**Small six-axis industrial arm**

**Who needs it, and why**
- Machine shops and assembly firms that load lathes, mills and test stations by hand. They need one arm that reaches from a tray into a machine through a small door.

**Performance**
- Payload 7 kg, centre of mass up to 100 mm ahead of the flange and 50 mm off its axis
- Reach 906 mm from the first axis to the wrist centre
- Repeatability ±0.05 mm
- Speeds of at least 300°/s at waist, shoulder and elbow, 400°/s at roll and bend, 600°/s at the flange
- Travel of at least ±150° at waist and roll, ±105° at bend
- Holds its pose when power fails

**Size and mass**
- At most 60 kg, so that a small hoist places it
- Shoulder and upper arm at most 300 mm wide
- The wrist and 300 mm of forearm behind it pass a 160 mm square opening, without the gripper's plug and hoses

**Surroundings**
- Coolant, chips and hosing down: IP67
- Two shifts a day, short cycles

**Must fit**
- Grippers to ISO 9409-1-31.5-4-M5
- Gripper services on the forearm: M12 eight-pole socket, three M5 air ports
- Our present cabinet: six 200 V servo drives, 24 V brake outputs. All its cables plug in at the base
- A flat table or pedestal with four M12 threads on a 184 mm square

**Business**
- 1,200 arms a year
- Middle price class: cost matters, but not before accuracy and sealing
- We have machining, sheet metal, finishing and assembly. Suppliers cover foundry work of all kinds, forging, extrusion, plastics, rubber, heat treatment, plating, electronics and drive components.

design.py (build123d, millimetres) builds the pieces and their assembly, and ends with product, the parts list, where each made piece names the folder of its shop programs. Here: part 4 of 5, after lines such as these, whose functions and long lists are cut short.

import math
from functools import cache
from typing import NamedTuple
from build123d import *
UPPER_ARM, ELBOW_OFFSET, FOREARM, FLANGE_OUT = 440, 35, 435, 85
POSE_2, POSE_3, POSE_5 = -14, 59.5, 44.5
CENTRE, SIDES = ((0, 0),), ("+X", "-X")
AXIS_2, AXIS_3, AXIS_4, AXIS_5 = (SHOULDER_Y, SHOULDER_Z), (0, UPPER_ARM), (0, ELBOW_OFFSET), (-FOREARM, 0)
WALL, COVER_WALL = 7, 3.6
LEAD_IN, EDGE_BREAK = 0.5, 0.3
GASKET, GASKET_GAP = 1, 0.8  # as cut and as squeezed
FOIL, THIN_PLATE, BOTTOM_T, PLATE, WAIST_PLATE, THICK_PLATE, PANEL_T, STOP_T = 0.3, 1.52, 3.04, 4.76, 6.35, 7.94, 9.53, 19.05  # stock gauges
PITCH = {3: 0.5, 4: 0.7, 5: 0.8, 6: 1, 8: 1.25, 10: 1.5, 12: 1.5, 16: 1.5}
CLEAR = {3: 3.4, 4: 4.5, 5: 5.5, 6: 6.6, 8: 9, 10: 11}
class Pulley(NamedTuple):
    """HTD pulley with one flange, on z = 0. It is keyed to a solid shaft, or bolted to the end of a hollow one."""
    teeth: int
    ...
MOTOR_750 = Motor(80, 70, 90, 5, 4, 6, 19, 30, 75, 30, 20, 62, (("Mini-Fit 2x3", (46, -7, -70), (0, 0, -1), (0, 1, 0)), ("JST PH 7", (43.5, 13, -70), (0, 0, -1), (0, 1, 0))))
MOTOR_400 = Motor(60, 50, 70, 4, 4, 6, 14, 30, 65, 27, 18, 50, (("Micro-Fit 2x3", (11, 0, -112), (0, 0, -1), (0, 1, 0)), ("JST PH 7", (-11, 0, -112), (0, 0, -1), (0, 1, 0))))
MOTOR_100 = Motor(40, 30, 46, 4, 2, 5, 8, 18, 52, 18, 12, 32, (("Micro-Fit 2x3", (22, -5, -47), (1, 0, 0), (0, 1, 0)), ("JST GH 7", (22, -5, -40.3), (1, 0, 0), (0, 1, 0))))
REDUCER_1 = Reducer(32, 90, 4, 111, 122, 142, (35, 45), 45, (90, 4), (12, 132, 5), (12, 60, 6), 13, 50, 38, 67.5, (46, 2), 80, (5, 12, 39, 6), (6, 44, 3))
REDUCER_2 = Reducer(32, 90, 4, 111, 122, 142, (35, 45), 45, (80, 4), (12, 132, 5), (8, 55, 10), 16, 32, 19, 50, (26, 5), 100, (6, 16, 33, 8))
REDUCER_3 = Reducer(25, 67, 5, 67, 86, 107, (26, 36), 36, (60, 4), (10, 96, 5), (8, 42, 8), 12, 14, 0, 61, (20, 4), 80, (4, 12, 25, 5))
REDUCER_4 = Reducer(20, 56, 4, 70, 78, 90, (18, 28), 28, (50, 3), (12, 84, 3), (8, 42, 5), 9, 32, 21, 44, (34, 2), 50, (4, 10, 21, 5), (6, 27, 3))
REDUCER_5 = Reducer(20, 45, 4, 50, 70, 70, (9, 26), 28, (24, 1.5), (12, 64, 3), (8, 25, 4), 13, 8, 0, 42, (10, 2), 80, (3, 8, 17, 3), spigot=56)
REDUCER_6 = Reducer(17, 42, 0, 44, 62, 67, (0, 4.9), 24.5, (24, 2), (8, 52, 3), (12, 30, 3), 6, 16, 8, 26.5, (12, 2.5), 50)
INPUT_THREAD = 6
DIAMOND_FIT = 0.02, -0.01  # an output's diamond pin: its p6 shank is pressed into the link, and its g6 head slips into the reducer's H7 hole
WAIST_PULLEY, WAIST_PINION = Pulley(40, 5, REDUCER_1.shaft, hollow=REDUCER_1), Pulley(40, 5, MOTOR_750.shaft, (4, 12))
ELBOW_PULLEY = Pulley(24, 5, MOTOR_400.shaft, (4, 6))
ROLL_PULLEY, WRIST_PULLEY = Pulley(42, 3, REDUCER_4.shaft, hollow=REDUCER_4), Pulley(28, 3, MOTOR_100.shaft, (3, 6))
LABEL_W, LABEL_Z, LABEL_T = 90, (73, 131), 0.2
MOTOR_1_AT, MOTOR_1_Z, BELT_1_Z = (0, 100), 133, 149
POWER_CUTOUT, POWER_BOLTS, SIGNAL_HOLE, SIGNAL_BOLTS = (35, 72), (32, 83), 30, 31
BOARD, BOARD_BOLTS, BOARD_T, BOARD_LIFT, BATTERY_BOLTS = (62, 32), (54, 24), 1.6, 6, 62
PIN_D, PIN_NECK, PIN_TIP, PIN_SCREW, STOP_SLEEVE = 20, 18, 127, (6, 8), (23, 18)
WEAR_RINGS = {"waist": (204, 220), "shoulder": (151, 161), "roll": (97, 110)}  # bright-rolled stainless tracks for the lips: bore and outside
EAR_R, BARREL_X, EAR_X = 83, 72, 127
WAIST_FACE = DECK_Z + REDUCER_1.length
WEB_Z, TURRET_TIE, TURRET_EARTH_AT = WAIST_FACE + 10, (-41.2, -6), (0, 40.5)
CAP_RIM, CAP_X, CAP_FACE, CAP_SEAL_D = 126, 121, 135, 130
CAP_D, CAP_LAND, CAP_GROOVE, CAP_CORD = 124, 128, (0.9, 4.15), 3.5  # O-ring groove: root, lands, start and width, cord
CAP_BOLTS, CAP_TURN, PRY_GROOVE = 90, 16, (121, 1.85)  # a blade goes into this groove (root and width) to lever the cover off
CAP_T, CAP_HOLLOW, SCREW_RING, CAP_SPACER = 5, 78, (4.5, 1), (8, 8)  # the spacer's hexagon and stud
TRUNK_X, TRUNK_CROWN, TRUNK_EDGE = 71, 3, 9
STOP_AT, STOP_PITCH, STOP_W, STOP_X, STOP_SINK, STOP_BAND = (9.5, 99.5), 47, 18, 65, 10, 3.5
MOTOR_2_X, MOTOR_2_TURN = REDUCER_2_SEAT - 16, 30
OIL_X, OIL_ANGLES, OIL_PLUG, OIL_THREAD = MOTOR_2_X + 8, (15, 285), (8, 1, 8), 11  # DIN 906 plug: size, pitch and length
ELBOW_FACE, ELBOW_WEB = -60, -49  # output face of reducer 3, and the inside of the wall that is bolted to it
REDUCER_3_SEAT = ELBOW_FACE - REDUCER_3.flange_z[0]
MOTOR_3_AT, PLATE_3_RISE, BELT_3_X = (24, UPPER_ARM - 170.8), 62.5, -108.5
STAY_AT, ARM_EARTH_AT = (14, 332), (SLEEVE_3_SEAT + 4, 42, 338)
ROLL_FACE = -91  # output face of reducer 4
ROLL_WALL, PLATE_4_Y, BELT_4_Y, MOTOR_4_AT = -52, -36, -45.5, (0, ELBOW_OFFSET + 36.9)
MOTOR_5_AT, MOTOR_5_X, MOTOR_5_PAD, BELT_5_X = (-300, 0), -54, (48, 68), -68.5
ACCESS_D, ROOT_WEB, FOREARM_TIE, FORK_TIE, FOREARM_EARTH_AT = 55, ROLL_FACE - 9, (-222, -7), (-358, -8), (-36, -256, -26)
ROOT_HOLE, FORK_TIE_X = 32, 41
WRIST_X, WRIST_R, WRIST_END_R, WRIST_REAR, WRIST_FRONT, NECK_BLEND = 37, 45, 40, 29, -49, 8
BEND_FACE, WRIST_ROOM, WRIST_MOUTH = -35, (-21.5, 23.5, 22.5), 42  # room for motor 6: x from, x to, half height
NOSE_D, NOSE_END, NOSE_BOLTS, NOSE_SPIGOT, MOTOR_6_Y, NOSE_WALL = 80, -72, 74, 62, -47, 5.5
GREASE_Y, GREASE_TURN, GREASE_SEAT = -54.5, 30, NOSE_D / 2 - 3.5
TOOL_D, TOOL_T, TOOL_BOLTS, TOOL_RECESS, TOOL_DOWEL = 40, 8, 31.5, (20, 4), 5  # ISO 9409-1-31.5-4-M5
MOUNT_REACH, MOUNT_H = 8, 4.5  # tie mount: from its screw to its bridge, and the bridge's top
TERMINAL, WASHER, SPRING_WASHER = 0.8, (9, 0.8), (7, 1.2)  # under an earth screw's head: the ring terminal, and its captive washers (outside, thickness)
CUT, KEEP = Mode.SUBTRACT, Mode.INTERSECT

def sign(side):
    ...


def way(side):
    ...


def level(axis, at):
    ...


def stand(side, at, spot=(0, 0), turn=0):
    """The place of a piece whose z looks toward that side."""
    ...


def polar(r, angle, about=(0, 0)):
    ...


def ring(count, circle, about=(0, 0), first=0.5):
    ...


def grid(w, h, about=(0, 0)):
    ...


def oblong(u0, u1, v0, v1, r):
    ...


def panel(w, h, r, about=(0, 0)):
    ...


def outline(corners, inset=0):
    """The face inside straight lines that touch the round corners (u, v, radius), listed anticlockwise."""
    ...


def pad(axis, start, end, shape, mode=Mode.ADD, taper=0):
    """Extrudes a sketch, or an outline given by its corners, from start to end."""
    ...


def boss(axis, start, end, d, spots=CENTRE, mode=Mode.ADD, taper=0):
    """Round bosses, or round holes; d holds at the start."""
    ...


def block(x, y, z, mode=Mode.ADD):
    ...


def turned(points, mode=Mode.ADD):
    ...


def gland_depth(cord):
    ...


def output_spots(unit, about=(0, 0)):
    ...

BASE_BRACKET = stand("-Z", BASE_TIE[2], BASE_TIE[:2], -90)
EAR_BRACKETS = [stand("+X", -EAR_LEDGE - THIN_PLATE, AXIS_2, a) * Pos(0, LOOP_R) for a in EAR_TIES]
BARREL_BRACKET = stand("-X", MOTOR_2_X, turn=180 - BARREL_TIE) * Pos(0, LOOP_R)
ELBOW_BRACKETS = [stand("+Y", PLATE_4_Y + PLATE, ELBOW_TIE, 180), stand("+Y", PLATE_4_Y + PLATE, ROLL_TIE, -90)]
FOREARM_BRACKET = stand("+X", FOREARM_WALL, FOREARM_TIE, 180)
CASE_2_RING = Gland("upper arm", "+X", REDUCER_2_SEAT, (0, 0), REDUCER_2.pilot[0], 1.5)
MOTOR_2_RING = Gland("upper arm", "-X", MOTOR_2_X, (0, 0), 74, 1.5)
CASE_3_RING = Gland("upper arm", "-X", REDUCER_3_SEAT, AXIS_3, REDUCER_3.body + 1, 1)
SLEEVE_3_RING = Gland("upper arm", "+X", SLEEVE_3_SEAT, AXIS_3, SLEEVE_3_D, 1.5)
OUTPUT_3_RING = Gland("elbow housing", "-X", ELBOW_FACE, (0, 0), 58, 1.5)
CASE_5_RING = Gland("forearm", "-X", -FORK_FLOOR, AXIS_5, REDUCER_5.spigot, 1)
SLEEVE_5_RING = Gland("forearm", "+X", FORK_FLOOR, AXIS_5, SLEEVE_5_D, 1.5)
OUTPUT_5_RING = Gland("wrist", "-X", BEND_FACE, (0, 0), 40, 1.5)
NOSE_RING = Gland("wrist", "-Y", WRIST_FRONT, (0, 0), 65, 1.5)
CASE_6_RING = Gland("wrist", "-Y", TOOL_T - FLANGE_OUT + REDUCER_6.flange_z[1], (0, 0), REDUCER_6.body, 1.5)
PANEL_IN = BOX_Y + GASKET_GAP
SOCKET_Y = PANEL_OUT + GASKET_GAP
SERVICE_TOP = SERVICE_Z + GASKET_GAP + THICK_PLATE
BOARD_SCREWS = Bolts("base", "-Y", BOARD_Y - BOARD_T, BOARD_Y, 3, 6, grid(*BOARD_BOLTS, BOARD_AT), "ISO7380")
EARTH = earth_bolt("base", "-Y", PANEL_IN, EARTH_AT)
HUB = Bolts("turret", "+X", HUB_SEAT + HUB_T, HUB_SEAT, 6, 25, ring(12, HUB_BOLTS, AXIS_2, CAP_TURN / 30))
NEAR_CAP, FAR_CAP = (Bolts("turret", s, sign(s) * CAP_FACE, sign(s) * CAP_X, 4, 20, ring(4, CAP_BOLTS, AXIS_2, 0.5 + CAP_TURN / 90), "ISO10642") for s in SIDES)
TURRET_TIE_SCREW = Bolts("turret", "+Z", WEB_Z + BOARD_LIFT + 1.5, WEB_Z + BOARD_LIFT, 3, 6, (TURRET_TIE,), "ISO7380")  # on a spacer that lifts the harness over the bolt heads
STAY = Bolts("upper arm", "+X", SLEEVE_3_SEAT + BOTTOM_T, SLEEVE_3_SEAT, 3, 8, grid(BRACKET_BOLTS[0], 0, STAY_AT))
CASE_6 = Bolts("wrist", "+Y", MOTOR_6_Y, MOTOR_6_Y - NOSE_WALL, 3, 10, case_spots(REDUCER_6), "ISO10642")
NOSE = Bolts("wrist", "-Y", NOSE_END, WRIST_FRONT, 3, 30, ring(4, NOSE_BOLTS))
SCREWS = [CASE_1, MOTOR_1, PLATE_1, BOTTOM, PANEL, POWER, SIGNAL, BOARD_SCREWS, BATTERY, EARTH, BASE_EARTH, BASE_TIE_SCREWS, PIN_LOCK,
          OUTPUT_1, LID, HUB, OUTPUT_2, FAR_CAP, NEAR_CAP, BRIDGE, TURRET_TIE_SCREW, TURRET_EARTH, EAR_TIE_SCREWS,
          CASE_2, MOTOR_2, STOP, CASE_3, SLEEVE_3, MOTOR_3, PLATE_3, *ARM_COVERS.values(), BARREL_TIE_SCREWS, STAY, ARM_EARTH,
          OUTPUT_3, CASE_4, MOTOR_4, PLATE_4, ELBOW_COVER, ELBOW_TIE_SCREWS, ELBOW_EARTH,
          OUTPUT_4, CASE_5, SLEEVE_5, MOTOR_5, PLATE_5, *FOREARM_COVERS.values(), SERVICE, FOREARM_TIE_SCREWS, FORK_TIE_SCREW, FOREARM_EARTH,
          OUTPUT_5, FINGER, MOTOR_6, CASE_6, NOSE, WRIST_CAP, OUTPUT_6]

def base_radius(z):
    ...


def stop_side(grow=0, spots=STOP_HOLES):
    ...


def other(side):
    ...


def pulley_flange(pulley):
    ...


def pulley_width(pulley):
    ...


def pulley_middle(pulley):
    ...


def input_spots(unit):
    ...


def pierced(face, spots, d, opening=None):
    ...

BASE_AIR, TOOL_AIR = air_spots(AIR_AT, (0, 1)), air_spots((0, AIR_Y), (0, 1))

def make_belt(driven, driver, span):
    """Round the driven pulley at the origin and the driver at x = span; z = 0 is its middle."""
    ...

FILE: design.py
def make_bearing_ring(bearing, outer):
    bore, outside, width = bearing
    parting = bore / 2 + (outside - bore) / 5
    track = [(parting, width / 4), (parting - 0.8, width / 2), (parting, 3 * width / 4)]  # the balls run here
    with BuildPart() as race:
        if outer:
            turned([(parting + 0.05, 0), (outside / 2, 0, 0.3), (outside / 2, width, 0.3), (parting + 0.05, width), *((r + 0.05, z) for r, z in track[::-1])])
        else:
            turned([(bore / 2, 0, 0.3), (parting, 0), *track, (parting, width), (bore / 2, width, 0.3)])
    return race.part


def make_shaft_seal(bore, outside, width):
    """Its lip points out of the joint, toward +z."""
    a, b = bore / 2, outside / 2 + 0.1
    with BuildPart() as seal:
        turned([(a + 1, 0), (b, 0, 0.3), (b, width), (b - 1, width), (b - 1, 1.2), (a + 1.7, 1.2), (a + 0.6, width - 0.8), (a - 0.3, width - 1.3)])
    return seal.part


def make_o_ring(bore, cord):
    with BuildPart() as seal:
        Torus((bore + cord) / 2, cord / 2)
    return seal.part


def make_socket_gasket(flange, opening, spots, size):
    with BuildPart() as gasket:
        pad("Z", 0, GASKET, pierced(outline(flange), spots, size + 0.3, opening))
    return gasket.part


def make_end_cap():
    r = ACCESS_D / 2
    with BuildPart() as cap:
        turned([(0, -2), (r - 2.5, -2), (r - 2.5, -WALL), (r + 0.45, -WALL, LEAD_IN), (r + 0.45, 0), (0, 0)])
    return cap.part


def hexagon(across, start, end, mode=Mode.ADD):
    pad("Z", start, end, Face(Wire.make_polygon([polar(across / math.sqrt(3), 60 * k) for k in range(6)])), mode)


# head diameter, head height and key
HEADS = {"ISO4762": {3: (5.5, 3, 2.5), 4: (7, 4, 3), 5: (8.5, 5, 4), 6: (10, 6, 5), 8: (13, 8, 6), 10: (16, 10, 8)},
         "ISO7380": {3: (5.7, 1.65, 2), 4: (7.6, 2.2, 2.5)}, "ISO10642": {3: (6.72, 1.86, 2), 4: (8.96, 2.48, 2.5)}, "ISO4026": {3: (3, 0, 1.5), 4: (4, 0, 2), 5: (5, 0, 2.5), 6: (6, 0, 3)}}


@cache
def make_screw(kind):
    standard, thread = kind.split(" M")
    size, length = map(int, thread.split("x"))
    if standard == "DIN6900":
        with BuildPart() as screw:
            add(make_screw(f"ISO4762 M{thread}"))
            boss("Z", 0, -SPRING_WASHER[1], SPRING_WASHER[0])
            boss("Z", -SPRING_WASHER[1], -SPRING_WASHER[1] - WASHER[1], WASHER[0])
        return screw.part
    head, high, across = HEADS[standard][size]
    r = size / 2
    top = {"ISO4762": [(r, 0), (head / 2, 0), (head / 2, high, 0.3)], "ISO7380": [(r, 0), (head / 2, 0), (head / 2, 0.15 * high), (0.45 * head, 0.4 * high), (0.22 * head, high)],
           "ISO10642": [(r, -high), (head / 2, 0)], "ISO4026": [(r, 0)]}[standard]
    crown = top[-1][1]
    with BuildPart() as screw:
        turned([(0, -length), (r, -length, 0.4), *top, (0, crown)])
        hexagon(across, crown, crown - 0.45 * size, CUT)
    return screw.part


def make_spacer(across, length, size, stud):
    with BuildPart() as spacer:
        hexagon(across, 0, length)
        boss("Z", 0, -stud, size)
        boss("Z", length, length - 0.9 * stud, size, mode=CUT)
    return spacer.part


def make_diamond_pin(d, length, head):
    """The head bears on two lands, toward +y and -y, and is relieved toward the joint's axis: it clocks the link and leaves the centring to the pilot."""
    shank, land = ((d + fit) / 2 for fit in DIAMOND_FIT)
    with BuildPart() as pin:
        turned([(0, head - length), (shank, head - length, LEAD_IN), (shank, 0), (land, 0), (land, head, d / 6), (0, head)])
        with BuildSketch():
            Circle(d)
            Polygon((0.4 * d, 0), (0, 0.7 * d), (-0.4 * d, 0), (0, -0.7 * d), mode=CUT)
        extrude(amount=head, mode=CUT)
    return pin.part


def make_oil_plug():
    size, _, length = OIL_PLUG
    with BuildPart() as plug:
        turned([(0, -length), (size / 2, -length, LEAD_IN), (size / 2, 0), (0, 0)])
        hexagon(size / 2, 0, -length / 2, CUT)
    return plug.part


def make_stop_band():
    """A ring of tube, stretched round the block."""
    with BuildPart() as band:
        pad("Z", TRUNK_X - STOP_X, STOP_T, stop_side(STOP_BAND))
        pad("Z", 0, STOP_T, stop_side(), CUT)
    return band.part


def make_label():
    """For the rating plate's print."""
    low, high = LABEL_Z
    half = math.degrees(LABEL_W / 2 / base_radius((low + high) / 2))
    with BuildPart() as label:
        with BuildSketch(Plane.XZ.rotated((0, 0, -90 - half))):
            Polygon(*((base_radius(z) + t, z) for z, t in ((low, 0), (low, LABEL_T), (high, LABEL_T), (high, 0))), align=None)
        revolve(axis=Axis.Z, revolution_arc=2 * half)
    return label.part


def make_stop_sleeve():
    """Stretched over the pin."""
    with BuildPart() as sleeve:
        boss("Z", 0, STOP_SLEEVE[1], STOP_SLEEVE[0])
        boss("Z", 0, STOP_SLEEVE[1], PIN_NECK - 1, mode=CUT)
    return sleeve.part


def make_breather():
    with BuildPart() as plug:
        hexagon(17, 0, 4)
        turned([(0, -8), (6, -8, 0.6), (6, 0), (7.5, 0), (7.5, 8, 2), (0, 8)])
        boss("Z", -8, 5, 6, mode=CUT)
    return plug.part


def make_tie_mount():
    """Its screw is at the origin, and its bridge runs along x."""
    with BuildPart() as mount:
        pad("Z", 0, 1.5, oblong(-5, 5, -4, MOUNT_REACH - 4, 2))
        for s in (1, -1):
            block((s * 3, s * 5), (0, MOUNT_REACH), (0, 1.5))
        block((-5, 5), (MOUNT_REACH - 2, MOUNT_REACH + 2), (0, MOUNT_H))
        block((-3, 3), (MOUNT_REACH - 3, MOUNT_REACH + 3), (0, MOUNT_H - 1.7), CUT)
        boss("Z", 0, 1.5, CLEAR[3], mode=CUT)
    return mount.part


FITTING_L = 13
USER_PINS, SIGNAL_PINS = (*ring(7, 5.5), (0, 0)), (*ring(17, 23), *ring(11, 14.5), *ring(4, 6))
POWER_FLANGE, SIGNAL_FLANGE = panel(POWER_BOLTS[0] + 11, POWER_BOLTS[1] + 10, 4), panel(SIGNAL_BOLTS + 8, SIGNAL_BOLTS + 8, 4)
POWER_PINS = tuple((4.6 * (column - 2.5), 6.4 * (row - 3)) for row in range(7) for column in range(6))
POWER_EARTH = (0, 27)  # the insert's own earth contact, which makes first and breaks last


def make_air_fitting():
    with BuildPart() as fitting:
        hexagon(8, 0, 5)
        turned([(1, -3.5), (2.5, -3.5, 0.3), (2.5, 0), (3.9, 0), (3.9, 11), (3, 11), (3, 12), (3.9, 12), (3.9, FITTING_L), (1, FITTING_L)])
        boss("Z", -4, FITTING_L, 2, mode=CUT)
        boss("Z", 2, FITTING_L, 4, mode=CUT)
    return fitting.part


def make_user_socket():
    """M12 A-coded, eight poles (IEC 61076-2-101), with an M16 x 1.5 mounting thread."""
    with BuildPart() as socket:
        hexagon(18, 0, 3)
        turned([(0, -7), (8, -7, 0.6), (8, 12, 0.8), (5.5, 12), (5.5, 5), (4, 5), (4, 11), (0, 11)])
        boss("Z", 6, 11, 1, USER_PINS, CUT)
    return socket.part


def make_power_socket():
    """Rectangular heavy-duty housing, size 10B, with a crimp insert of 42 poles and earth."""
    wide, long = POWER_CUTOUT
    with BuildPart() as socket:
        pad("Z", 0, 4, POWER_FLANGE)
        pad("Z", 0, 28, panel(wide + 8, long + 1, 5))
        pad("Z", 14, 28, panel(wide, long - 7, 2), CUT)
        pad("Z", PANEL_IN - SOCKET_Y, 0, panel(wide - 1, long - 8, 5))
        boss("X", -wide / 2 - 9, wide / 2 + 9, 6, grid(44, 0, (0, 16)))
        block((-wide / 2, wide / 2), (-30, 30), (14, 28), CUT)
        boss("Z", 14, 24, 1.6, POWER_PINS)
        boss("Z", 14, 27.5, 3, [POWER_EARTH])
        boss("Z", 0, 4, CLEAR[4], grid(*POWER_BOLTS), CUT)
    return socket.part


def make_encoder_socket():
    with BuildPart() as socket:
        pad("Z", 0, 3, SIGNAL_FLANGE)
        turned([(0, PANEL_IN - SOCKET_Y), (SIGNAL_HOLE / 2 - 0.3, PANEL_IN - SOCKET_Y), (SIGNAL_HOLE / 2 - 0.3, 0), (16.5, 0), (16.5, 20, 0.8), (14, 20), (14, 8), (0, 8)])
        boss("Z", 8, 16, 1, SIGNAL_PINS)
        boss("Z", 0, 3, CLEAR[3], grid(SIGNAL_BOLTS, SIGNAL_BOLTS), CUT)
    return socket.part


def make_battery():
    with BuildPart() as battery:
        pad("Z", 0, 2, panel(BATTERY_BOLTS + 7, 17, 3))
        block((-27, 27), (-8.5, 8.5), (0, 10))
        boss("X", -25, 25, 14.5, [(0, 9.5)])
        boss("Z", 0, 2, CLEAR[3], grid(BATTERY_BOLTS, 0), CUT)
    return battery.part


# ================================================================ where things stand
GROUND = Location()
ARM = Pos(0, *AXIS_2) * Rot(POSE_2, 0, 0)
ELBOW = ARM * Pos(0, *AXIS_3) * Rot(POSE_3, 0, 0)
FORK = ELBOW * Pos(0, *AXIS_4)
WRIST = FORK * Pos(0, *AXIS_5) * Rot(POSE_5, 0, 0)
LINKS = {"base": GROUND, "turret": GROUND, "upper arm": ARM, "elbow housing": ELBOW, "forearm": FORK, "wrist": WRIST, "tool flange": WRIST}

REDUCERS = {1: REDUCER_1, 2: REDUCER_2, 3: REDUCER_3, 4: REDUCER_4, 5: REDUCER_5, 6: REDUCER_6}
REDUCER_AT = {1: stand("-Z", WAIST_FACE), 2: ARM * stand("-X", BARREL_X), 3: ARM * stand("-X", ELBOW_FACE, AXIS_3),
              4: FORK * stand("+Y", ROLL_FACE), 5: FORK * stand("-X", BEND_FACE, AXIS_5), 6: WRIST * stand("+Y", TOOL_T - FLANGE_OUT)}
OUTPUT_AT = {**REDUCER_AT, 2: stand("-X", BARREL_X, AXIS_2), 3: ELBOW * stand("-X", ELBOW_FACE), 5: WRIST * stand("-X", BEND_FACE)}
MOTORS = {1: MOTOR_750, 2: MOTOR_750, 3: MOTOR_400, 4: MOTOR_100, 5: MOTOR_100, 6: MOTOR_100}
MOTOR_AT = {1: stand("+Z", MOTOR_1_Z, MOTOR_1_AT, -90), 2: ARM * stand("+X", MOTOR_2_X, turn=MOTOR_2_TURN), 3: ARM * stand("-X", REDUCER_3_SEAT, MOTOR_3_AT),
            4: ELBOW * stand("-Y", PLATE_4_Y + PLATE, MOTOR_4_AT), 5: FORK * stand("-X", MOTOR_5_X, MOTOR_5_AT), 6: WRIST * stand("-Y", MOTOR_6_Y)}


class Stage(NamedTuple):
    """A belt stage. The belt's middle lies this far along the reducer's z and the motor's z."""
    driven: Pulley
    driver: Pulley
    on_reducer: float
    on_motor: float


STAGES = {1: Stage(WAIST_PULLEY, WAIST_PINION, WAIST_FACE - BELT_1_Z, BELT_1_Z - MOTOR_1_Z),
          3: Stage(ELBOW_PULLEY, ELBOW_PULLEY, ELBOW_FACE - BELT_3_X, REDUCER_3_SEAT - BELT_3_X),
          4: Stage(ROLL_PULLEY, WRIST_PULLEY, BELT_4_Y - ROLL_FACE, PLATE_4_Y + PLATE - BELT_4_Y),
          5: Stage(WRIST_PULLEY, WRIST_PULLEY, BEND_FACE - BELT_5_X, MOTOR_5_X - BELT_5_X)}


def driver_at(axis):
    stage = STAGES[axis]
    return MOTOR_AT[axis] * Pos(0, 0, stage.on_motor - pulley_middle(stage.driver))


def driven_at(axis):
    """Its flange is on the other side of the belt from the driver's."""
    stage = STAGES[axis]
    return REDUCER_AT[axis] * Pos(0, 0, stage.on_reducer) * Rot(180 if axis in (3, 5) else 0, 0, 0) * Pos(0, 0, -pulley_middle(stage.driven))


def belt(axis):
    stage = STAGES[axis]
    a, b = (REDUCER_AT[axis] * Pos(0, 0, stage.on_reducer)).position, (MOTOR_AT[axis] * Pos(0, 0, stage.on_motor)).position
    return Plane(a, b - a, REDUCER_AT[axis].z_axis.direction).location * make_belt(stage.driven, stage.driver, (b - a).length)


def rotor_at(axis):
    """A direct drive's key lies in the keyway of its wave generator."""
    if axis in STAGES:
        return MOTOR_AT[axis]
    return Plane(MOTOR_AT[axis].position, REDUCER_AT[axis].x_axis.direction, MOTOR_AT[axis].z_axis.direction).location


def gasket_at(link, side, at):
    """Its middle lies in the middle of the gap."""
    return link * level(side, at + sign(side) * GASKET_GAP / 2).location * Pos(0, 0, -GASKET / 2)


def o_ring(gland):
    return LINKS[gland.link] * stand(gland.side, (gland.face + gland.floor) / 2, gland.spot) * make_o_ring(gland.bore, gland.cord)


def pulley_screws(place, pulley):
    if pulley.hollow:
        return f"ISO4762 M{pulley.hollow.input_ring[2]}x10", [place * Pos(*spot, pulley_width(pulley)) for spot in input_spots(pulley.hollow)]
    size, length = pulley.screw
    return f"ISO4026 M{size}x{length}", [place * stand("-X", 0.01 - pulley.bore / 2 - length, (0, pulley_flange(pulley) / 2))]


def dowel(axis):
    d, length, r, head = REDUCERS[axis].dowel
    return OUTPUT_AT[axis] * Pos(r, 0) * make_diamond_pin(d, length, head)


NOSE_AT = WRIST * stand("-Y", WRIST_FRONT)
BRACKETS = [BASE_BRACKET, *EAR_BRACKETS, ARM * BARREL_BRACKET, *(ELBOW * place for place in ELBOW_BRACKETS), FORK * FOREARM_BRACKET]
STAY_PLACE = ARM * stand("+X", STAY.joint, STAY_AT)
TIE_MOUNTS = [stand("+Z", TURRET_TIE_SCREW.joint, TURRET_TIE), FORK * stand("+X", FORK_TIE_X, FORK_TIE)]
CAPS = [stand(side, sign(side) * CAP_X, AXIS_2, sign(side) * CAP_TURN) for side in SIDES]
SCREW_RINGS = [cap * Pos(*spot, gland_depth(SCREW_RING[1]) / 2) for cap in CAPS for spot in ring(4, CAP_BOLTS)]
BOARD_SPACER, COVER_SPACER = (5.5, BOARD_LIFT, BOARD_SCREWS.size, 6), (CAP_SPACER[0], CAP_X - HUB.head, NEAR_CAP.size, CAP_SPACER[1])
O_RINGS = {"Shoulder case": CASE_2_RING, "Shoulder motor": MOTOR_2_RING, "Elbow case": CASE_3_RING, "Elbow sleeve": SLEEVE_3_RING, "Elbow output": OUTPUT_3_RING,
           "Bend case": CASE_5_RING, "Wrist sleeve": SLEEVE_5_RING, "Bend output": OUTPUT_5_RING, "Nose": NOSE_RING, "Flange case": CASE_6_RING}

# every set of screws: its kind and its places
FASTENERS = {bolts: (bolts.kind, [LINKS[bolts.link] * stand(bolts.side, bolts.head, spot) for spot in bolts.spots]) for bolts in SCREWS}
FASTENERS |= {f"driven {axis}": pulley_screws(driven_at(axis), stage.driven) for axis, stage in STAGES.items()}
FASTENERS |= {f"driver {axis}": pulley_screws(driver_at(axis), stage.driver) for axis, stage in STAGES.items()}
FASTENERS["air plugs"] = "ISO4026 M5x4", [FORK * stand("+Z", SERVICE_TOP, spot) for spot in TOOL_AIR]
FASTENERS["grease plug"] = "ISO4762 M4x5", [NOSE_AT * Rot(0, 0, GREASE_TURN) * stand("+X", GREASE_SEAT, (0, WRIST_FRONT - GREASE_Y))]


def screw_name(kind):
    standard, thread = kind.split()
    return {"ISO4762": "Cap", "ISO7380": "Button", "ISO10642": "Countersunk", "ISO4026": "Set", "DIN6900": "Earth"}[standard] + " screw " + thread


def screws(kind):
    return [place * make_screw(kind) for own, places in FASTENERS.values() if own == kind for place in places]


def copies(which):
    """The names of the screws of one set."""
    kind, places = FASTENERS[which]
    sets = list(FASTENERS)
    before = sum(len(FASTENERS[s][1]) for s in sets[:sets.index(which)] if FASTENERS[s][0] == kind)
    return [f"{screw_name(kind)}-{before + k + 1}" for k in range(len(places))]


# ================================================================ parts list, joints and order of assembly
# name, range from the upright pose, angle as drawn, speed, and the torques that the reducer bears without end and when braking
AXES = {1: ("waist", (-170, 170), 0, 355, 153, 395), 2: ("shoulder", (-95, 130), POSE_2, 355, 178, 433), 3: ("elbow", (-195, 65), POSE_3, 355, 82, 178),
        4: ("roll", (-170, 170), 0, 480, 33, 73), 5: ("bend", (-120, 120), POSE_5, 450, 24, 51), 6: ("flange", (-360, 360), 0, 705, 11, 23)}
WATTS, NEWTON_METRES = {MOTOR_750: 750, MOTOR_400: 400, MOTOR_100: 100}, {MOTOR_750: 2.39, MOTOR_400: 1.27, MOTOR_100: 0.32}
PEAK_LIMITS = {1: 300, 2: 430, 3: 160, 4: 40, 5: 40, 6: 20}  # set in the controller; a motor gives three times its rated torque
REDUCER_EFFICIENCY, BELT_EFFICIENCY = 0.75, 0.97
WHITE, CASTING, WROUGHT = "#f1efe6 paint", "aluminium A356", "aluminium 6061-T6"


def xyz(place, *local):
    return [round(v, 3) for v in (place * Pos(*local)).position] if local else [round(v, 3) for v in place.position]


def toward(place, *local):
    return [round(v, 6) for v in (place * Pos(*local)).position - place.position]


def several(name, *numbers):
    return [f"{name}-{n}" for n in numbers]


def motor(axis, *parts):
    number = [a for a in MOTORS if MOTORS[a] == MOTORS[axis]].index(axis) + 1
    return [f"Motor {WATTS[MOTORS[axis]]} W {part}-{number}" for part in parts or ("stator", "brake", "encoder", "rotor")]


def reducer(axis, *parts):
    return [f"{AXES[axis][0].capitalize()} {part}-1" for part in parts or ("reducer case", "crossed rollers", "flexspline", "wave generator")]


def thread(male, size, start, end, spot=(0, 0)):
    return {"male": male, "d": size, "pitch": PITCH[size], "from": [*spot, start], "to": [*spot, end]}

def parts_list():
    made = [(CASTING, "black paint", ["Base"]),
            (CASTING, WHITE, ["Turret", "Upper arm", "Elbow housing", "Forearm", "Wrist body", "Arm cover", "Arm belt cover", "Elbow cover", "Forearm cover", "Forearm belt cover", "Wrist cap"]),
            (WROUGHT, WHITE, ["Nose", "Turret lid", "Shoulder cover", "Service plate"]),
            (WROUGHT, "aluminium", ["Connector plate", "Waist pulley", "Waist motor pulley", "Elbow pulley", "Roll pulley", "Wrist pulley"]),
            ("steel C45", "blackened steel", ["Tool flange", "Shoulder hub", "Elbow sleeve", "Wrist sleeve", "Waist clamp ring", "Elbow clamp ring", "Roll clamp ring"]),
            ("mild steel S235", "zinc steel", ["Waist motor plate", "Elbow motor plate", "Roll motor plate", "Bend motor plate", "Cover bridge"]),
            ("mild steel S235", WHITE, ["Shoulder stop"]),
            ("structural steel S355", "zinc steel", ["Waist stop pin"]),
            ("PET", "white plastic", ["Cover liner", "Sleeve liner"]),
            ("stainless steel 304", "steel", [f"{name.capitalize()} wear ring" for name in WEAR_RINGS]),
            ("TPU", "black rubber", ["Elbow buffer"]),
            ("rubber NBR", "black rubber", ["Waist seal", "Shoulder seal", "Barrel seal", "Roll seal"]),
            ("steel DC01", "zinc steel", ["Bottom plate", "Cable bracket", "Cable finger", "Harness stay"]),
            ("acetal (POM)", "white plastic", ["Waist tube", "Roll tube"]),
            ("rubber NBR", "#cfcdc4 plastic", [f"{name} gasket" for name in ("Bottom", "Connector", "Lid", "Arm", "Elbow", "Forearm", "Service", "Wrist")]),
            ("FR4", "green plastic", ["Battery board"])]
    pieces = {name: {"folder": name.lower().replace(" ", "_"), "material": material, "finish": finish} for material, finish, names in made for name in names}
    for unit, amps, grams in ((MOTOR_750, 4.2, (1650, 550, 120, 680)), (MOTOR_400, 2.6, (880, 330, 80, 360)), (MOTOR_100, 1.0, (330, 140, 35, 105))):
        name = f"short AC servo motor {WATTS[unit]} W 200 V {amps} A, {NEWTON_METRES[unit]} Nm, 6000 rpm, {unit.frame} mm frame, with shaft oil seal, 24 V brake and 17-bit absolute encoder"
        for part, finish, mass in zip(("stator", "brake", "encoder", "rotor"), ("black paint", "dark grey paint", "#a3241c plastic", "steel"), grams):
            pieces[f"Motor {WATTS[unit]} W {part}"] = {"bought": name, "finish": finish, "material": "steel", "grams": mass}
    kinds = {1: ("hollow shaft, tilting moment 580 Nm", 2000, 60, 1050, 800), 2: ("oil filled, keyed bore, tilting moment 580 Nm", 1950, 60, 1180, 570), 3: ("input shaft", 920, 30, 360, 280),
             4: ("hollow shaft, tilting moment 187 Nm", 600, 15, 290, 180), 5: ("flat, input shaft", 320, 7, 238, 85), 6: ("flat, keyed bore", 250, 14, 110, 86)}
    for axis, (kind, *grams) in kinds.items():
        unit = REDUCERS[axis]
        for copy, mass in zip(reducer(axis), grams):
            pieces[copy[:-2]] = {"bought": f"strain wave reducer size {unit.size}, {kind}, ratio {unit.ratio}, sealed, with crossed roller output bearing", "material": "steel", "grams": mass,
                                 "finish": "blackened steel" if axis == 6 else "steel"}
        pieces[reducer(axis, "flexspline")[0][:-2]]["threads"] = [thread(False, unit.output_ring[2], 0, unit.thread, spot) for spot in output_spots(unit)]
        if unit.input_ring:
            pieces[reducer(axis, "wave generator")[0][:-2]]["threads"] = [thread(False, unit.input_ring[2], unit.shaft_end, unit.shaft_end - INPUT_THREAD, spot) for spot in input_spots(unit)]
        if unit.dowel:
            pieces[f"{AXES[axis][0].capitalize()} dowel"] = {"bought": "diamond locating pin {}x{}, hardened, shank p6, head g6".format(*unit.dowel), "material": "steel", "finish": "steel"}
    pieces["Flange reducer case"]["threads"] = [thread(False, CASE_6.size, REDUCER_6.length, REDUCER_6.length - REDUCER_6.thread, spot) for spot in CASE_6.spots]
    for name, size in (("Waist", "400-5M-12"), ("Elbow", "465-5M-12"), ("Roll", "180-3M-6"), ("Bend", "354-3M-6")):
        pieces[f"{name} belt"] = {"bought": f"HTD timing belt {size}", "material": "rubber CR", "finish": "black rubber"}
    for name, size in (("Elbow", "6812-2RS 60x78x10"), ("Wrist", "6807-2RS 35x47x7")):
        pieces |= {f"{name} bearing {part} ring": {"bought": f"sealed ball bearing {size}", "material": "steel", "finish": "steel"} for part in ("outer", "inner")}
    rubber = {"Elbow seal": "radial shaft seal G 70x78x5", "Wrist seal": "radial shaft seal G 40x47x4", "Access cap": "sealing end cap NBR 55x7",
              "Power gasket": "flange gasket for a 10B housing", "Encoder gasket": "flange gasket for a round connector",
              "Cover O-ring": f"ORING {CAP_D}x{CAP_CORD}", "Screw O-ring": "ORING {}x{}".format(*SCREW_RING), **{f"{name} O-ring": f"ORING {g.bore}x{g.cord}" for name, g in O_RINGS.items()}}
    pieces |= {name: {"bought": bought, "material": "rubber NBR", "finish": "black rubber"} for name, bought in rubber.items()}
    for name, (across, length, size, stud) in (("Board spacer", BOARD_SPACER), ("Cover spacer", COVER_SPACER)):
        pieces[name] = {"bought": f"hexagon spacer bolt M{size}x{length}, {across} across flats", "material": "steel", "finish": "zinc steel",
                        "threads": [thread(True, size, 0, -stud), thread(False, size, length, length - 0.9 * stud)]}
    pieces |= {
        screw_name(EARTH.kind): {"bought": "hexagon socket screw M4x8 with captive spring lock washer and plain washer, DIN 6900", "material": "steel", "finish": "zinc steel",
                                 "threads": [thread(True, EARTH.size, -WASHER[1] - SPRING_WASHER[1], -EARTH.length)]},
        "Oil plug": {"bought": "hexagon socket pipe plug DIN 906 M8x1", "material": "steel", "finish": "zinc steel", "threads": [thread(True, OIL_PLUG[0], 0, -OIL_PLUG[2]) | {"pitch": OIL_PLUG[1]}]},
        "Waist stop sleeve": {"bought": "polyurethane tube 17x22, 95 Shore A, cut to length", "material": "TPU", "finish": "black rubber"},
        "Shoulder stop band": {"bought": "polyurethane tube 45x52, 95 Shore A, cut to length", "material": "TPU", "finish": "#f1efe6 plastic"},
        "Rating label": {"bought": "self-adhesive polyester label 90x58", "material": "PET", "finish": "white plastic", "flexible": True},
        "Breather": {"bought": "pressure equalising vent M12x1.5 IP67, with its O-ring", "material": "stainless steel 304", "finish": "chrome", "grams": 12, "threads": [thread(True, 12, 0, -8)]},
        "Tie mount": {"bought": "screw-on cable tie mount", "material": "PA6", "finish": "black plastic", "grams": 1},
        "Air fitting": {"bought": "push-in fitting M5 for 4 mm hose, with its sealing ring", "material": "brass", "finish": "chrome", "grams": 4, "threads": [thread(True, 5, 0, -3.5)]},
        "User socket": {"bought": "M12 panel socket, 8 poles, 30 V 2 A, IP67, with its O-ring", "material": "brass", "finish": "chrome", "grams": 20, "threads": [thread(True, 16, 0, -7)]},
        "Power socket": {"bought": "heavy-duty panel connector 10B, 42 poles and earth, 250 V 10 A, IP67", "material": "aluminium", "finish": "grey paint", "grams": 190},
        "Encoder socket": {"bought": "round flanged panel connector, 32 poles, 50 V 3 A, IP67", "material": "aluminium", "finish": "chrome", "grams": 60},
        "Battery": {"bought": "primary battery ER14505 3.6 V in a screw-on holder with lead", "material": "ABS", "finish": "#5b3a8e plastic", "grams": 26},
    }
    return pieces | {screw_name(kind): {"bought": kind, "finish": "blackened steel" if kind == NOSE.kind else "zinc steel"} for kind, _ in FASTENERS.values() if kind != EARTH.kind}


PULLEYS = {1: ("Waist pulley-1", "Waist motor pulley-1"), 3: ("Elbow pulley-1", "Elbow pulley-2"), 4: ("Roll pulley-1", "Wrist pulley-1"), 5: ("Wrist pulley-3", "Wrist pulley-2")}
CARRIER = {1: "base", 2: "upper arm", 3: "upper arm", 4: "elbow housing", 5: "forearm", 6: "wrist"}  # the link that holds each motor and reducer case


def bodies():
    out = {
        "base": ["Base-1"],
        "turret": ["Turret-1", "Turret lid-1", "Lid gasket-1", "Shoulder hub-1", "Waist tube-1", "Breather-1", "Tie mount-1", "Board spacer-5", "Waist flexspline-1", "Shoulder flexspline-1", "Waist dowel-1", "Shoulder dowel-1",
                   "Waist clamp ring-1", "Waist wear ring-1", *several("Shoulder wear ring", 1, 2), *several("Cable bracket", 2, 3),
                   "Cover bridge-1", *several("Cover spacer", 1, 2, 3, 4), *several("Shoulder cover", 1, 2), *several("Cover O-ring", 1, 2), *several("Screw O-ring", *range(1, 9))],
        "upper arm": ["Upper arm-1", "Arm cover-1", "Arm belt cover-1", "Elbow sleeve-1", "Elbow bearing inner ring-1", "Cable bracket-4", "Harness stay-1", "Shoulder stop-1", "Shoulder stop band-1",
                      "Shoulder seal-1", "Barrel seal-1", *(copy for name in ("Arm gasket", "Elbow buffer", "Oil plug") for copy in several(name, 1, 2))],
        "elbow housing": ["Elbow housing-1", "Elbow cover-1", "Elbow gasket-1", "Elbow flexspline-1", "Elbow dowel-1", "Elbow clamp ring-1", "Elbow bearing outer ring-1", *several("Cable bracket", 5, 6), "Elbow seal-1", "Roll seal-1"],
        "forearm": ["Forearm-1", "Forearm cover-1", "Forearm belt cover-1", "Service plate-1", "Service gasket-1", "User socket-2", "Roll flexspline-1", "Roll tube-1", "Access cap-1", "Wrist sleeve-1",
                    "Roll dowel-1", "Roll clamp ring-1", "Roll wear ring-1", "Wrist bearing inner ring-1", "Cable bracket-7", "Tie mount-2", "Cover liner-1", "Sleeve liner-1",
                    *several("Forearm gasket", 1, 2), *several("Air fitting", 7, 8, 9), *copies("air plugs")],
        "wrist": ["Wrist body-1", "Wrist cap-1", "Wrist gasket-1", "Nose-1", "Bend flexspline-1", "Bend dowel-1", "Wrist bearing outer ring-1", "Wrist seal-1", "Cable finger-1", *copies("grease plug")],
        "tool flange": ["Tool flange-1", "Flange flexspline-1"],
    }
    for bolts in SCREWS:
        out[bolts.link] += copies(bolts)
    for name, gland in O_RINGS.items():
        out[gland.link].append(f"{name} O-ring-1")
    for axis, (name, *_) in AXES.items():
        out[CARRIER[axis]] += motor(axis, "stator", "brake", "encoder") + reducer(axis, "reducer case", "crossed rollers")
        if axis in STAGES:
            out[CARRIER[axis]] += [f"{name.capitalize()} motor plate-1", f"{name.capitalize()} belt-1"]
            out[f"{name} input"] = [*reducer(axis, "wave generator"), PULLEYS[axis][0], *copies(f"driven {axis}")]
            out[f"{name} rotor"] = [*motor(axis, "rotor"), PULLEYS[axis][1], *copies(f"driver {axis}")]
        else:
            out[f"{name} rotor"] = motor(axis, "rotor") + reducer(axis, "wave generator")
    return out


def joins():
    pressed = {"Base-1": ["Waist seal-1"], "Waist stop pin-1": ["Waist stop sleeve-1"], "Upper arm-1": ["Shoulder seal-1", "Barrel seal-1"],
               "Elbow housing-1": ["Elbow bearing outer ring-1", "Elbow seal-1", "Roll seal-1"], "Forearm-1": ["Access cap-1"], "Wrist body-1": ["Wrist bearing outer ring-1", "Wrist seal-1"]}
    for axis, link in enumerate(("Turret-1", "Shoulder hub-1", "Elbow housing-1", "Forearm-1", "Wrist body-1"), 1):
        pressed[link] = pressed.get(link, []) + reducer(axis, "dowel")
    glued = {"Base-1": ["Rating label-1"], "Turret-1": ["Waist wear ring-1", *several("Shoulder wear ring", 1, 2)], "Upper arm-1": several("Elbow buffer", 1, 2), "Forearm-1": ["Roll wear ring-1"],
             "Shoulder stop-1": ["Shoulder stop band-1"], "Forearm cover-1": ["Cover liner-1"], "Wrist sleeve-1": ["Sleeve liner-1"]}
    return [[copy, holder, kind] for kind, holders in (("press", pressed), ("glue", glued)) for holder, held in holders.items() for copy in held]


JOINT_WAYS = {1: [0, 0, 1], 2: [1, 0, 0], 3: [1, 0, 0], 4: toward(FORK, 0, -1, 0), 5: [1, 0, 0], 6: toward(WRIST, 0, -1, 0)}


def joints():
    out, chain = [], list(LINKS)
    for axis, (name, (low, high), drawn, *_) in AXES.items():
        hinge = {"type": "hinge", "axis": JOINT_WAYS[axis]}
        out.append({"name": name, **hinge, "on": chain[axis - 1], "moves": chain[axis], "at": xyz(LINKS[chain[axis]] if axis in (2, 3, 5) else REDUCER_AT[axis]), "range": [low - drawn, high - drawn]})
        if axis in STAGES:
            out.append({"name": f"{name} input", **hinge, "on": CARRIER[axis], "moves": f"{name} input", "at": xyz(REDUCER_AT[axis], 0, 0, REDUCERS[axis].length)})
        out.append({"name": f"{name} rotor", **hinge, "on": CARRIER[axis], "moves": f"{name} rotor", "at": xyz(MOTOR_AT[axis])})
    return out


def couples():
    """A flexspline turns against its wave generator; at the shoulder it stands still and the case turns."""
    out = []
    for axis, (name, *_) in AXES.items():
        ratio = REDUCERS[axis].ratio * (1 if axis == 2 else -1)
        out.append({"follows": f"{name} input" if axis in STAGES else f"{name} rotor", "drive": name, "ratio": ratio, "between": reducer(axis, "wave generator", "flexspline"), "unit": True})
        if axis in STAGES:
            out.append({"follows": f"{name} rotor", "drive": f"{name} input", "between": PULLEYS[axis][::-1], "belt": f"{name.capitalize()} belt-1"})
    return out


def drives():
    """Each gives the least of what its motor drives through the gearing, what its reducer bears and, at the peak, what the controller allows."""
    out = []
    for axis, (name, _, _, speed, steady, braking) in AXES.items():
        stage = STAGES[axis].driven.teeth / STAGES[axis].driver.teeth * BELT_EFFICIENCY if axis in STAGES else 1
        torque = NEWTON_METRES[MOTORS[axis]] * stage * REDUCERS[axis].ratio * REDUCER_EFFICIENCY
        out.append({"joint": name, "by": motor(axis, "stator", "rotor"), "rated": int(min(torque, steady)), "peak": int(min(3 * torque, braking, PEAK_LIMITS[axis])), "speed": speed, "brake": True})
    return out


def put(names, link, side, travel):
    return {"put": [names] if isinstance(names, str) else names, "from": toward(link, *way(side)), "travel": travel}


def fasten(bolts, travel=60):
    return put(copies(bolts), LINKS[bolts.link], bolts.side, travel)


def lay(name, travel=40):
    gland = O_RINGS[name]
    return put(f"{name} O-ring-1", LINKS[gland.link], gland.side, travel)


def screw_in(which):
    return put(copies(which), FASTENERS[which][1][0], "+Z", 40)


def input_group(axis):
    """The reducer with its pulley."""
    return {"group": f"reducer {axis}", "steps": [{"put": reducer(axis)}, put(PULLEYS[axis][0], REDUCER_AT[axis], "+Z", 40), screw_in(f"driven {axis}")]}


def motor_group(axis, bolts):
    """The motor with its pulley and plate."""
    return {"group": f"motor {axis}", "steps": [{"put": motor(axis)}, put(PULLEYS[axis][1], MOTOR_AT[axis], "+Z", 40), screw_in(f"driver {axis}"),
                                               put(f"{AXES[axis][0].capitalize()} motor plate-1", MOTOR_AT[axis], "+Z", 50), fasten(bolts, 140)]}


def belt_drive(axis, motor_bolts, plate_bolts, travel):
    """The belt goes over the reducer's pulley in plain view. The motor's pulley enters it with the plate slack in its slots; the plate is then pulled back and tightened."""
    link, side = LINKS[plate_bolts.link], plate_bolts.side
    return motor_group(axis, motor_bolts), {"put": reducer(axis, "belt"), "in_place": "threaded"}, put(f"@motor {axis}", link, side, travel), fasten(plate_bolts, travel)


def close(gasket, cover, bolts):
    link = LINKS[bolts.link]
    return put(gasket, link, bolts.side, 40), put(cover, link, bolts.side, 50), fasten(bolts)


def shoulder_cover(number, bolts):
    rings = [f"Cover O-ring-{number}", *several("Screw O-ring", *range(4 * number - 3, 4 * number + 1))]
    steps = [{"put": [f"Shoulder cover-{number}"]}, put(rings, GROUND, other(bolts.side), 20)]
    return {"group": f"shoulder cover {number}", "steps": steps}, put(f"@shoulder cover {number}", GROUND, bolts.side, 30), fasten(bolts)


BEHIND_WRIST = [toward(WRIST, 0, 30, 0), toward(FORK, 0, 0, 90)]
